**Background**

Milling shops often need to hold work at an angle to the table's travel. Re-clamping the vise by eye and checking it with an indicator takes too long. We want a graduated swivel base that stays on the table and carries our machine vise, so that the operator turns the vise by hand, reads the angle and locks it. It is a mid-priced accessory: accuracy comes first, but it has to sell beside ordinary vises. We expect to sell 1,000 a year.

**Goals**

- Turn the vise through a full circle and lock it at any angle, readable to 1 degree.
- Hold 400 N m once locked. A 2 kN cut at the end of the jaw gives 160 N m.
- Carry 5 kN downward, and 5 kN sideways at the pivot.
- Keep the vise's seat parallel to the table within 0.02 mm per 100 mm.
- Line up with a table slot within 0.05 mm per 100 mm each time it is refitted, and still serve tables with other slots.
- Drain coolant to the table, and let chips be cleaned out.
- Lose no loose parts when the vise is lifted off.

**Constraints**

- Vise: flat underside with a 25 H7 bore, 15 mm deep; two opposite M12 screws on a 191 mm circle, each tightened to 35 kN, length to suit the base; index mark 113 mm from the centre. Play at the pivot at most 0.06 mm.
- The vise overhangs the base as it turns, so nothing around it may stand above its seat.
- Table: T-slots 18 H8 to DIN 650, M16 studs tightened to 60 kN.
- At most 360 x 340 mm on the table, 50 mm from table to vise, and 16 kg.
- The maker is an iron foundry with a machine shop. Simple patterns and jigs are affordable, special machines are not, and its everyday mill is too small for a piece of this length.

---

## What the base has to resist

The vise brings most of the load itself. Its two screws pull 35 kN each, so 70 kN squeezes vise and base together, against 5 kN from weight and cutting. The screws' pull therefore sizes the iron around them, and the side load sizes the pivot.

Friction can hold the angle. With 0.1 between vise and base at a mean radius of 95 mm, 70,000 x 0.1 x 0.095 gives 665 N m, against the 400 asked. No teeth or detents are needed, and any angle can be locked.

## A slot that runs all the way round

The screws sit on a 191 mm circle and must hold at every angle. A ring of tapped holes is the simplest answer. That circle is 600 mm round, so even M12 holes that touch would stand 7 degrees apart. A continuous circular T-slot with a loose nut under each screw has no such steps, and the vise drags the nuts round as it turns.

The slot's mouth is 17.5 mm wide. Its lips are 14 mm thick, and the room below is 16 mm high. The floor lies 30 mm under the seat, which leaves 12 mm of iron beneath it in a base 42 mm high.

The vise rests on two rings, one on each side of the mouth: 226 over 209.5 mm and 172.5 over 148 mm. Together they have about 11,800 mm2, so 75 kN presses them at 6.4 MPa. Each ring lies above a lip, so the vise pushes down close to where the nut pulls up, and the lip is squeezed more than it is bent.

## Nuts made to the curve

A stock T-nut with a 25 mm square head overlaps each lip by 3.75 mm. It bears on 2 x 3.75 x 25 = 188 mm2, which is 187 MPa at 35 kN. That is hard on grey iron whose test bars break at 300 MPa in tension.

A nut curved to the slot can be longer. With a head 28 mm wide and 45 mm long, it overlaps each lip by 5.25 mm over about 39 mm. That gives some 400 mm2 and 87 MPa. I estimate 125 MPa at the surface of the lips' roots, and 140 MPa above the coolant outlets, both still to be tested, and those corners get a 2 mm radius.

The neck is 16.5 mm wide and stays in the mouth even when the nut lies on the floor, so the nut cannot spin. The thread stops 1 mm short of the nut's underside. A screw that is too long then binds in the nut; it cannot push on the floor and jack the nut against the lips. The screws should reach 16 to 20 mm below the rings.

## Getting the nuts in

A nut 45 mm long needs a round opening of about 46.5 mm. Cut from above, it would span radii of 72 to 119 mm and break both rings and both lips. I cut it from below, through the slot's floor, where only a slack nut rests.

An M48 x 1.5 screw plug shuts it, level with the floor above and 0.5 mm inside the underside. The floor stays as cast, so plug and floor both slope away 1 mm deep at 15 degrees, and a passing nut meets no step. The price is that the base must come off the table before the window can be opened, so coolant and chips need a way out of their own.

## Holding and aligning on the table

Table studs could stand inside the inner ring, but only about 100 mm apart, and the vise would have to come off to reach them. Two ears outside the hub put them 288 mm apart. At 60 kN each and a friction of 0.1, they hold 120,000 x 0.1 x 0.144 = 1,700 N m, more than the vise's own lock.

The ears are 19 mm thick, which leaves 23 mm under the vise for washer, nut and stud end. The open slots are 20 mm wide. A 30 mm washer just clears the hub and bears on 274 mm2, or 219 MPa. That is high, but it is plain compression, in which GJL-300 yields only near 390 MPa.

Two keys in the underside, 237 mm apart, drop into the same table slot. They could be machined in one piece with the base, but then it would fit only 18 mm slots. Separate keys, each held by an M6 screw, come off. Each is 18 h6 in a keyway 18 H7.

## The pivot

The vise's bore is 25 H7, so the pin is ground to 24.98 mm. It stands 12 mm above the rings. Its 20 mm shank is pressed 0.03 mm tight into a boss. The boss raises the pin's shoulder to 4 mm below the rings, which keeps the overhang short.

Under 5 kN the weakest section is the 19.43 mm relief below the shoulder, about 11 mm from the middle of the load: 5,000 x 10.9 / 720 = 76 MPa. The pin is case-hardened 16MnCr5 against wear, and the bore runs right through so that a worn pin can be driven out.

## Scale and coolant

The overhanging vise would hide a scale on an upright rim. The hub therefore falls away from the outer ring in a 45 degree bevel, 14 mm high, that can be read from above. It starts at the index mark's radius of 113 mm, where 1 degree is 2 mm. The ticks are V grooves 0.6 mm wide: 6 mm long, 7.5 mm at the fives and 10 mm at the tens. Two zeros of 16 mm lie 20 degrees off the line of the ears.

Coolant runs down the bevel into a gutter along each side, 9 mm deep and open at both ends.

Coolant and chips also fall into the circular slot. An outlet through its outer wall leads to each gutter, 20 mm wide and 9 mm high, with its floor 1 mm below the slot's. It starts outside the nuts' path, so they meet no step.

The outlets weaken the wall that carries the outer lip, so each roof stays 8 mm below the lip. Lip and wall then bridge the gap with a section of about 15 x 22 mm. A nut above it pulls on the bridge with 17,500 x 20 / 39 = 9,000 N, some 8.3 mm off its middle. Each end takes 4,500 N, or 14 MPa of shear, and 37 N m of twist, or 32 MPa. With the 125 MPa at the lip's root, 46 MPa of shear makes about 140 MPa. The vise's push on the ring above relieves this and is left out.

The recess inside the rings would hold coolant too. Two 10 mm holes drain it. They stand on the line of the keys and studs, so they open over the table's slot and not against its flat top.

## Making it at 1,000 a year

A steel block of 320 x 300 x 42 mm weighs 32 kg, and more than half would become chips. Grey iron GJL-300, sand-cast, gives the ears, gutters and recess directly. Even a plain iron disc of 320 mm at full height would weigh 24 kg, so only the hub is 42 mm high.

The body is cast rings down, for clean iron in the working faces, with a ring core for the slot and its two outlets. This asks for 2 degrees of draft and fillets of 1.5 to 3 mm. After stress relief, a vertical lathe turns the underside, rings, bevel, mouth and lip faces. The ticks are engraved. Keyways, window and ear slots need a larger mill than the everyday one, so they are kept few. The recess's two drains are drilled in the same clamping. Underside and rings are ground and the pin's bore is honed. Paint covers only the non-working faces.

The pin and the plug are turned from bar, the plug in free-cutting steel with zinc plating. The nuts are milled from C45, toughened and blackened. The keys are milled from 16MnCr5, hardened and ground. Only the M6 x 16 key screws are bought.

## Order of assembly

1. Wash the body and clear the slot of sand.
2. Press the pin in from above, down to its shoulder.
3. Feed both nuts up through the window and run them round to opposite sides.
4. Screw in the plug.
5. Fit the keys and their screws.
6. Check the rings with an indicator, then oil the bright faces.

## Check against the brief

- **Full turn, any angle:** the turn is met, as the neck has 0.5 mm on each side all the way round. Locking at every angle stays open until the lips have held 35 kN per screw in a test, above the outlets too.
- **Readable to 1 degree:** met, with 360 ticks. There are no numerals, so the operator counts tens from a zero.
- **Lock, 400 N m:** 665 N m by calculation; to be tested with greased rings.
- **5 kN down and sideways:** met, at 6.4 MPa on the rings with the screws tight, against the iron's 390, and 76 MPa in the pin. The relief's notch about doubles that, still far below the 590 MPa or so at which the core of 16MnCr5 yields.
- **Parallel within 0.02 per 100 mm:** to be tested on each base.
- **Alignment within 0.05 per 100 mm:** met. The largest play in table slot and keyway together is 0.067 mm over 237 mm, or 0.028 per 100.
- **Other tables:** met, with the keys removed.
- **Pivot play, 0.06 mm:** met, 0.041 mm in the largest H7 bore, if the pin's own tolerance keeps it at 24.961 mm or more.
- **Draining and cleaning:** met. The slot drains into the gutters and the recess into the table's slot. With the vise lifted off, chips are rinsed along the slot and out through the outlets, while the base stays bolted down. Only the shallow dip round the plug stays wet.
- **No loose parts:** met. The nuts stay captive under the lips.
- **Nothing above the seat around the vise:** met, if the studs end within 23 mm of the ears.
- **Size and mass:** met, at 320 x 300 mm, 42 mm high and 13.3 kg, against 360 x 340 mm, 50 mm and 16 kg.
- **Mid-range price:** not costed.

The thinnest places around the keys are the 5 mm of iron between keyway and ear slot, and the 3 mm between each key screw's thread and the circular slot. Both follow from fitting the keys between that slot and the studs.

design.py (build123d, millimetres) builds the pieces and their assembly, and ends with product, the parts list, where each made piece names the folder of its shop programs. Its other words: bodies: what moves as one, the first standing still; joins: how the copies of a body hold; joints: a tree, each at 0 in the pose drawn; order: each copy with the way it comes from, and how far; show: about six seconds of the product at work; stands: false if it is held, hung or bolted down; mounted: what a wall, door or bench holds; slack: loose by nature, but captive; part_of: the larger machine; carries: the load of its use; yearly: how many are made in a year; spec: the ratings, loads, sizes and flows of such a product; turn: leaves its place by turning.

FILE: design.py
"""Swivel base for a machine vise, size 320."""

from math import cos, radians, sin, tan

from build123d import *


# Body, flange: z = 0 is the underside, x runs through the ears
LENGTH, WIDTH, HEIGHT = 320, 300, 42  # LENGTH: the circle of the round ends, whose tips the ear slots take away
FLANGE_H, FLANK_ANGLE = 19, 45
DRAFT, FILLET_R, EDGE_R = 2, 3, 1.5
EAR_SLOT_W, EAR_SPACING = 20, 288  # milled, for M16 table bolts with washers of 30
GUTTER_R, GUTTER_W, GUTTER_FLOOR_W, GUTTER_Z = 138, 16, 9, 10

# Body, hub: scale bevel at 45 degrees, ground bearing rings, recess and boss
SCALE_R, BEVEL = 127, 14
RECESS_R, RECESS_FLOOR_R, RECESS_Z = 74, 68.5, 34
BOSS_FOOT_R, BOSS_TOP_R, BOSS_Z = 35, 29.5, 39
SEAT_D, SEAT_Z = 28, 38
BORE_D, BORE_CHAMFER = 20, 1  # honed to H6, through so that the pin can be driven out
DRAIN_D, DRAIN_SPACING = 10, 104  # from the recess, on the line of the keys so that they open over the table's slot

# Body, circular T-slot for the vise's two M12 fixing screws
SLOT_R, MOUTH_W, MOUTH_CHAMFER, LIP_H = 95.5, 17.5, 0.5, 14
UNDERCUT_W, UNDERCUT_H, SLOT_DEPTH = 34, 13, 30  # cored, and left as cast
SKIM_W, SKIM_H, ROOT_R = 33, 8, 2  # turned under the lips, with round roots
OUTLET_AT, OUTLET_R = 60, 110  # one to each gutter, starting outside the nuts' path
OUTLET_W, OUTLET_H, OUTLET_Z = 20, 9, 11  # cored; the roof leaves 8 of wall under the lip

# Window, the nuts' way in from below, and the screw plug that shuts it level with the slot's floor
WINDOW_AT, WINDOW_DEPTH, WINDOW_TAP_DEPTH = 128, 17, 14
PLUG_THREAD, PLUG_PITCH, PLUG_ROOT_D, PLUG_RELIEF_W = 48, 1.5, 45.7, 2.65
COLLAR_D, COLLAR_H, COLLAR_SEAT_D, COLLAR_SEAT_Z, COLLAR_CHAMFER = 53, 2, 54, 2.5, 0.3
PLUG_SOCKET_AF, PLUG_SOCKET_DEPTH, PILOT_D, PILOT_DEPTH, PILOT_ANGLE = 10, 6, 10.2, 7, 140
RAMP_H, RAMP_ANGLE = 1, 15  # on plug and floor, so that a nut meets no step where the floor is cast high or low

# Body, scale: a tick at each degree, ten degrees of them repeated
TICK_LENGTHS = (10, 6, 6, 6, 6, 7.5, 6, 6, 6, 6)
TICK_W, TICK_DEPTH = 0.6, 0.3
ZERO_AT, ZERO_LENGTH = 20, 16  # the two zeros lie off the line of the ears; their ticks run on in place of the numeral

# Pivot pin: runs in the vise's bore of 25 H7
PIN_D, PIN_H, PIN_CHAMFER = 24.98, 16, 1
CENTRE_D, CENTRE_ANGLE = 9, 118
SHANK_D, SHANK_L = BORE_D + 0.03, 30  # press fit
RELIEF_W, RELIEF_DEPTH, RELIEF_R = 2.5, 0.3, 0.8  # DIN 509 E
LEAD_L, LEAD_ANGLE = 2, 15

# Slot nuts, curved T-nuts: the neck runs in the slot's mouth, the long head spreads its pull along both iron lips
NUT_HEAD_W, NUT_HEAD_H, NUT_NECK_W, NUT_H = 28, 10, MOUTH_W - 1, 20  # head and height of DIN 508 size 18
NUT_HEAD_L, NUT_NECK_L = 45, 40  # the circles of the round ends, which pass the window
NUT_CORNER_R, NUT_CHAMFER = 3, 1
NUT_THREAD, NUT_PITCH, NUT_CORE_D = 12, 1.75, 10.2
NUT_THREAD_L = 19  # the thread stops short, so that a long screw cannot jack the nut off the floor and break the lips
NUT_PLACES = (90, 270)

# Table keys: plain tenons that enter the throat of the table's T-slot 18, DIN 650
KEY_SPACING, KEYWAY_W, KEYWAY_L, KEYWAY_DEPTH = 237, 18, 21, 5  # H7
KEY_W, KEY_L, KEY_H, KEY_CORNER_R, KEY_CHAMFER = KEYWAY_W - 0.01, 20, 10, 3.5, 0.5  # ground to h6
KEY_HOLE_D, KEY_CBORE_D, KEY_CBORE_DEPTH, KEY_CBORE_R = 6.6, 11.6, 6.5, 0.75
SCREW_D, SCREW_PITCH, SCREW_L = 6, 1, 16
SCREW_HEAD_D, SCREW_HEAD_H, SOCKET_AF, SOCKET_DEPTH = 10, 6, 5, 3.3  # ISO 4762
TAP_DEPTH, TAP_HOLE_DEPTH = 15, 18

RING_R = SCALE_R - BEVEL
SCALE_Z, LIP_Z, FLOOR_Z = HEIGHT - BEVEL, HEIGHT - LIP_H, HEIGHT - SLOT_DEPTH
CENTRE_DEPTH = CENTRE_D / 2 / tan(radians(CENTRE_ANGLE / 2))
WINDOW_XY = (SLOT_R * cos(radians(WINDOW_AT)), SLOT_R * sin(radians(WINDOW_AT)))
WINDOW_D, PLUG_H, RAMP_L = PLUG_THREAD - PLUG_PITCH, FLOOR_Z - COLLAR_SEAT_Z, RAMP_H / tan(radians(RAMP_ANGLE))
PLUG_CHAMFER, PILOT_POINT = (PLUG_THREAD - PLUG_ROOT_D) / 2, PILOT_D / 2 / tan(radians(PILOT_ANGLE / 2))
KEY_XS = (KEY_SPACING / 2, -KEY_SPACING / 2)
UNDERSIDE = KEY_H - KEYWAY_DEPTH  # the keys stand out below the body
BEVEL_PLANE = Plane((RING_R, 0, HEIGHT), x_dir=(0, 1, 0), z_dir=(1, 0, -1))  # z runs down the bevel
UP, DOWN = (0, 0, 1), (0, 0, -1)
ON_BASE = (Align.CENTER, Align.CENTER, Align.MIN)
FROM_TOP = (Align.CENTER, Align.CENTER, Align.MAX)


def polar(r, angle):
    return r * cos(radians(angle)), r * sin(radians(angle))


def neck_r(z):
    """Radius of the drafted wall under the scale."""
    return SCALE_R + (SCALE_Z - z) * tan(radians(DRAFT))


def side_line(r):
    """An arc round the +y side that runs out straight along both flanks to the x axis."""
    run = r * tan(radians(FLANK_ANGLE))
    with BuildLine() as line:
        arc = CenterArc((0, 0), r, FLANK_ANGLE, 180 - 2 * FLANK_ANGLE)
        Line(arc @ 0 - (arc % 0) * run, arc @ 0)
        Line(arc @ 1, arc @ 1 + (arc % 1) * run)
    return line.wire()


def undercut():
    """The cored room under the lips, whose floor dips toward the window."""
    with BuildPart() as room:
        with BuildSketch(Plane.XZ):
            with Locations((SLOT_R, FLOOR_Z)):
                RectangleRounded(UNDERCUT_W, UNDERCUT_H, FILLET_R, align=(Align.CENTER, Align.MIN))
        ring = revolve()
        with Locations((*WINDOW_XY, FLOOR_Z - RAMP_H)):
            spread = UNDERCUT_H / 2 / tan(radians(RAMP_ANGLE))
            dip = Cone(PLUG_THREAD / 2, PLUG_THREAD / 2 + spread, UNDERCUT_H / 2, align=ON_BASE, mode=Mode.PRIVATE)
        add(dip & Pos(0, 0, -RAMP_H) * ring)
    return room.part


def tick(length):
    """The V groove of one tick, from the edge of the outer ring down the bevel."""
    with BuildPart() as groove:
        with BuildSketch(BEVEL_PLANE.offset(-1)):
            Polygon((0, -TICK_DEPTH), (TICK_W, TICK_DEPTH), (-TICK_W, TICK_DEPTH), align=None)
        extrude(amount=length + 1)
    return groove.part


def outlet():
    """The way out of the circular slot, through its outer wall to the middle of the gutter."""
    with BuildPart() as way:
        with BuildSketch(Plane.YZ.offset(OUTLET_R)):
            with Locations((0, OUTLET_Z)):
                RectangleRounded(OUTLET_W, OUTLET_H, FILLET_R, align=(Align.CENTER, Align.MIN))
        extrude(amount=GUTTER_R - OUTLET_R)
    return way.part


def body_blank():
    """The outer shape of the body, which the casting pattern shares."""
    side, gutter_line = side_line(WIDTH / 2), side_line(GUTTER_R)
    with BuildPart() as blank:
        # Flange with round ends
        with BuildSketch() as outline:
            with BuildLine():
                add(side)
                mirror(about=Plane.XZ)
            make_face()
            Circle(LENGTH / 2, mode=Mode.INTERSECT)
            fillet([v for v in outline.vertices() if Vector(v).length > LENGTH / 2 - 1 and abs(v.Y) > 1], FILLET_R)
        extrude(amount=FLANGE_H, taper=DRAFT)  # its lower edge is broken by hand and drawn sharp

        # Coolant gutters, open at both ends
        with BuildSketch(Plane.YZ) as section:
            floor, mouth = GUTTER_FLOOR_W / 2, GUTTER_W / 2
            with Locations((GUTTER_R, 0)):
                Polygon((-floor, GUTTER_Z), (floor, GUTTER_Z), (mouth, FLANGE_H), (-mouth, FLANGE_H), align=None)
            fillet(section.vertices().group_by(Axis.Y)[0], FILLET_R)
        gutter = sweep(path=gutter_line, mode=Mode.SUBTRACT)
        mirror(gutter, Plane.XZ, mode=Mode.SUBTRACT)
        fillet(blank.edges().group_by(Axis.Z)[-1], EDGE_R)

        # Hub
        with BuildSketch(Plane.XZ) as section:
            Polygon(
                (0, FLANGE_H), (neck_r(FLANGE_H), FLANGE_H), (SCALE_R, SCALE_Z), (RING_R, HEIGHT),
                (RECESS_R, HEIGHT), (RECESS_FLOOR_R, RECESS_Z),
                (BOSS_FOOT_R, RECESS_Z), (BOSS_TOP_R, BOSS_Z), (0, BOSS_Z),
                align=None,
            )
            fillet(section.vertices().filter_by_position(Axis.Y, RECESS_Z - 1, RECESS_Z + 1), FILLET_R)
        revolve()
        neck_foot = blank.edges().sort_by_distance((0, neck_r(FLANGE_H), FLANGE_H))[0]
        fillet(neck_foot, EDGE_R)
    return blank.part


def make_body():
    way_out = outlet()
    blank, room, zero, ticks = body_blank(), undercut(), tick(ZERO_LENGTH), [tick(length) for length in TICK_LENGTHS]
    with BuildPart() as body:
        add(blank)

        # Open bolt slots
        with BuildSketch():
            with GridLocations(LENGTH, 0, 2, 1):
                SlotCenterToCenter(LENGTH - EAR_SPACING, EAR_SLOT_W)
        extrude(amount=FLANGE_H, mode=Mode.SUBTRACT)

        # Circular T-slot
        add(room, mode=Mode.SUBTRACT)
        with BuildSketch(Plane.XZ):
            with Locations((SLOT_R, LIP_Z)):
                RectangleRounded(SKIM_W, SKIM_H, ROOT_R, align=(Align.CENTER, Align.MAX))
                Rectangle(MOUTH_W, LIP_H, align=(Align.CENTER, Align.MIN))
        revolve(mode=Mode.SUBTRACT)
        chamfer(body.edges().sort_by_distance((0, SLOT_R, HEIGHT))[:2], MOUTH_CHAMFER)

        # Outlets of the slot and drains of the recess
        with PolarLocations(0, 2, start_angle=OUTLET_AT):
            add(way_out, mode=Mode.SUBTRACT)
        with GridLocations(DRAIN_SPACING, 0, 2, 1):
            Cylinder(DRAIN_D / 2, HEIGHT, align=ON_BASE, mode=Mode.SUBTRACT)

        # Tapped window
        with Locations(WINDOW_XY):
            for d, depth in ((COLLAR_SEAT_D, COLLAR_SEAT_Z), (PLUG_THREAD, WINDOW_TAP_DEPTH), (WINDOW_D, WINDOW_DEPTH)):
                Cylinder(d / 2, depth, align=ON_BASE, mode=Mode.SUBTRACT)

        # Seat and bore of the pin
        with Locations((0, 0, BOSS_Z)):
            Hole(SEAT_D / 2, BOSS_Z - SEAT_Z)
        with Locations((0, 0, SEAT_Z)):
            CounterSinkHole(BORE_D / 2, BORE_D / 2 + BORE_CHAMFER, counter_sink_angle=90)

        # Keyways and their tapped holes
        with BuildSketch():
            with GridLocations(KEY_SPACING, 0, 2, 1):
                RectangleRounded(KEYWAY_L, KEYWAY_W, KEY_CORNER_R)
        extrude(amount=KEYWAY_DEPTH, mode=Mode.SUBTRACT)
        with Locations(*[(x, 0, KEYWAY_DEPTH) for x in KEY_XS]):
            Cylinder(SCREW_D / 2, TAP_DEPTH, align=ON_BASE, mode=Mode.SUBTRACT)
            Cylinder((SCREW_D - SCREW_PITCH) / 2, TAP_HOLE_DEPTH, align=ON_BASE, mode=Mode.SUBTRACT)

        # Scale
        for degree, groove in enumerate(ticks):
            with PolarLocations(0, 360 // len(ticks), start_angle=degree):
                add(groove, mode=Mode.SUBTRACT)
        with PolarLocations(0, 2, start_angle=ZERO_AT):
            add(zero, mode=Mode.SUBTRACT)
    return body.part


def make_pivot_pin():
    """z = 0 is the shoulder."""
    shank, head, slope = SHANK_D / 2, PIN_D / 2, tan(radians(LEAD_ANGLE))
    root = shank - RELIEF_DEPTH
    with BuildPart() as pin:
        with BuildSketch(Plane.XZ) as section:
            Polygon(
                (0, -SHANK_L), (shank - LEAD_L * slope, -SHANK_L), (shank, LEAD_L - SHANK_L),
                (shank, -RELIEF_W), (root, RELIEF_DEPTH / slope - RELIEF_W), (root, 0),
                (head, 0), (head, PIN_H - PIN_CHAMFER), (head - PIN_CHAMFER, PIN_H), (0, PIN_H),
                align=None,
            )
            fillet(section.vertices().sort_by_distance((root, 0))[0], RELIEF_R)
        revolve()
        with Locations((0, 0, PIN_H)):
            Cone(0, CENTRE_D / 2, CENTRE_DEPTH, align=FROM_TOP, mode=Mode.SUBTRACT)
    return pin.part


def nut_outline(length, width):
    """A stretch of the circular slot, with round ends."""
    with BuildSketch() as outline:
        with Locations((-SLOT_R, 0)):
            Circle(SLOT_R + width / 2)
            Circle(SLOT_R - width / 2, mode=Mode.SUBTRACT)
        Circle(length / 2, mode=Mode.INTERSECT)
        fillet(outline.vertices(), NUT_CORNER_R)
    return outline.sketch


def make_slot_nut():
    head, neck = nut_outline(NUT_HEAD_L, NUT_HEAD_W), nut_outline(NUT_NECK_L, NUT_NECK_W)
    with BuildPart() as nut:
        extrude(head, amount=NUT_HEAD_H, dir=UP)
        extrude(neck, amount=NUT_H, dir=UP)
        chamfer(nut.edges().group_by(Axis.Z)[0], NUT_CHAMFER)
        chamfer(nut.edges().group_by(Axis.Z)[-1], NUT_CHAMFER)
        with Locations((0, 0, NUT_H)):
            CounterBoreHole(NUT_CORE_D / 2, NUT_THREAD / 2, NUT_THREAD_L)
    return nut.part


def make_window_plug():
    """z = 0 is the face of the collar that seats in the body."""
    collar, crest, root = COLLAR_D / 2, PLUG_THREAD / 2, PLUG_ROOT_D / 2
    with BuildPart() as plug:
        with BuildSketch(Plane.XZ):
            Polygon(
                (0, -COLLAR_H), (collar - COLLAR_CHAMFER, -COLLAR_H), (collar, COLLAR_CHAMFER - COLLAR_H), (collar, 0),
                (root, 0), (root, PLUG_RELIEF_W), (crest, PLUG_RELIEF_W), (crest, PLUG_H - RAMP_H - PLUG_CHAMFER),
                (root, PLUG_H - RAMP_H), (root - RAMP_L, PLUG_H), (0, PLUG_H),
                align=None,
            )
        revolve()
        with Locations((0, 0, PILOT_DEPTH - COLLAR_H)):
            Cylinder(PILOT_D / 2, PILOT_DEPTH, align=FROM_TOP, mode=Mode.SUBTRACT)
            Cone(PILOT_D / 2, 0, PILOT_POINT, align=ON_BASE, mode=Mode.SUBTRACT)
        with BuildSketch(Plane.XY.offset(-COLLAR_H)):
            RegularPolygon(PLUG_SOCKET_AF / 2, 6, major_radius=False)
        extrude(amount=PLUG_SOCKET_DEPTH, mode=Mode.SUBTRACT)
    return plug.part


def make_table_key():
    """z = 0 lies on the floor of the keyway, and the counterbore faces the table."""
    with BuildPart() as key:
        with BuildSketch():
            RectangleRounded(KEY_L, KEY_W, KEY_CORNER_R)
        extrude(amount=KEY_H)
        chamfer(key.edges().filter_by(Plane.XY), KEY_CHAMFER)
        with Locations((0, 0, KEY_H)):
            CounterBoreHole(KEY_HOLE_D / 2, KEY_CBORE_D / 2, KEY_CBORE_DEPTH)
        floor = key.faces().filter_by(Plane.XY).sort_by(Axis.Z)[1]
        fillet(floor.outer_wire().edges(), KEY_CBORE_R)
    return key.part


def make_key_screw():
    with BuildPart() as screw:
        Cylinder(SCREW_HEAD_D / 2, SCREW_HEAD_H, align=ON_BASE)
        Cylinder(SCREW_D / 2, SCREW_L, align=FROM_TOP)
        with BuildSketch(Plane.XY.offset(SCREW_HEAD_H)):
            RegularPolygon(SOCKET_AF / 2, 6, major_radius=False)
        extrude(amount=-SOCKET_DEPTH, mode=Mode.SUBTRACT)
    return screw.part


if __name__ == "__main__":
    nut, key, screw = make_slot_nut(), make_table_key(), make_key_screw()
    assembly = Compound(children=[
        Location((0, 0, UNDERSIDE)) * make_body(),  # Body-1
        Location((0, 0, UNDERSIDE + SEAT_Z)) * make_pivot_pin(),  # Pivot pin-1
        *[Location((*polar(SLOT_R, a), UNDERSIDE + FLOOR_Z), (0, 0, a)) * nut for a in NUT_PLACES],  # Slot nut
        Location((*WINDOW_XY, UNDERSIDE + COLLAR_SEAT_Z)) * make_window_plug(),  # Window plug-1
        *[Location((x, 0, KEY_H), (180, 0, 0)) * key for x in KEY_XS],  # Table key
        *[Location((x, 0, KEY_CBORE_DEPTH), (180, 0, 0)) * screw for x in KEY_XS],  # Key screw
    ])

PIVOT = (0, 0, UNDERSIDE + HEIGHT)
product = {
    "name": "Swivel base for a machine vise",
    "part_of": "milling machine vise",
    "yearly": 1000,
    "pieces": {
        "Body": {"folder": "body", "material": "cast iron GJL-300", "finish": "#1f4f70 paint", "threads": [
            {"male": False, "d": PLUG_THREAD, "pitch": PLUG_PITCH, "from": (*WINDOW_XY, COLLAR_SEAT_Z), "to": (*WINDOW_XY, WINDOW_TAP_DEPTH)}]},
        "Pivot pin": {"folder": "pivot_pin", "material": "case-hardening steel 16MnCr5", "finish": "ground steel"},
        "Slot nut": {"folder": "slot_nut", "material": "steel C45", "finish": "blackened steel"},
        "Window plug": {"folder": "window_plug", "material": "free-cutting steel 11SMnPb30", "finish": "zinc steel", "threads": [
            {"male": True, "d": PLUG_THREAD, "pitch": PLUG_PITCH, "from": (0, 0, PLUG_RELIEF_W), "to": (0, 0, PLUG_H - RAMP_H)}]},
        "Table key": {"folder": "table_key", "material": "case-hardening steel 16MnCr5", "finish": "ground steel"},
        "Key screw": {"bought": f"ISO4762 M{SCREW_D}x{SCREW_L}"},
    },
    "bodies": {"base": ["Body-1"], "nut 1": ["Slot nut-1"], "nut 2": ["Slot nut-2"]},
    "joins": [["Pivot pin-1", "Body-1", "press"]],
    # Each nut lies loose but captive in the slot. The vise, which is not drawn, turns on the pin and drags both round by its screws,
    # which pull them up against the lips and lock the angle
    "joints": [{"name": f"swivel {n}", "type": "hinge", "on": "base", "moves": f"nut {n}", "at": PIVOT, "axis": UP, "slack": True} for n in (1, 2)],
    "order": [
        {"put": ["Body-1"]},
        {"put": ["Pivot pin-1"], "from": UP, "travel": SHANK_L + 10},
        *[{"put": [f"Slot nut-{n}"], "turn": {"at": PIVOT, "axis": UP, "angle": WINDOW_AT - place}, "from": DOWN, "travel": HEIGHT}
          for n, place in enumerate(NUT_PLACES, 1)],
        {"put": ["Window plug-1"], "from": DOWN, "travel": WINDOW_DEPTH},
        {"put": ["Table key-1", "Table key-2"], "from": DOWN, "travel": KEY_H},
        {"put": ["Key screw-1", "Key screw-2"], "from": DOWN, "travel": SCREW_L + KEY_H},
    ],
    "show": [{"move": {"swivel 1": angle, "swivel 2": angle}, "seconds": seconds} for angle, seconds in ((90, 2), (360, 4))],
    "stands": False,
    "mounted": ["Body-1"],
    "carries": [{"on": ["Body-1"], "newtons": 5000}],
    "spec": {
        "size": [LENGTH - 0.5, WIDTH, UNDERSIDE + SEAT_Z + PIN_H],
        "grams": 13300,
        "mates": [
            *[[f"Table key-{n}", f"key {KEYWAY_W} for a table's T-slot"] for n in (1, 2)],
            *[[f"Slot nut-{n}", f"M{NUT_THREAD}"] for n in (1, 2)],
            ["Pivot pin-1", "spigot 25 for the vise's bore"],
            ["Body-1", f"ear slots for M16 at {EAR_SPACING}"],
        ],
        "loads": [
            {"on": "Pivot pin-1", "newtons": 5000, "way": [0, 1, 0]},
            *[{"on": f"Slot nut-{n}", "newtons": 35000, "way": UP} for n in (1, 2)],  # M12 8.8 at 85 N m
        ],
    },
}
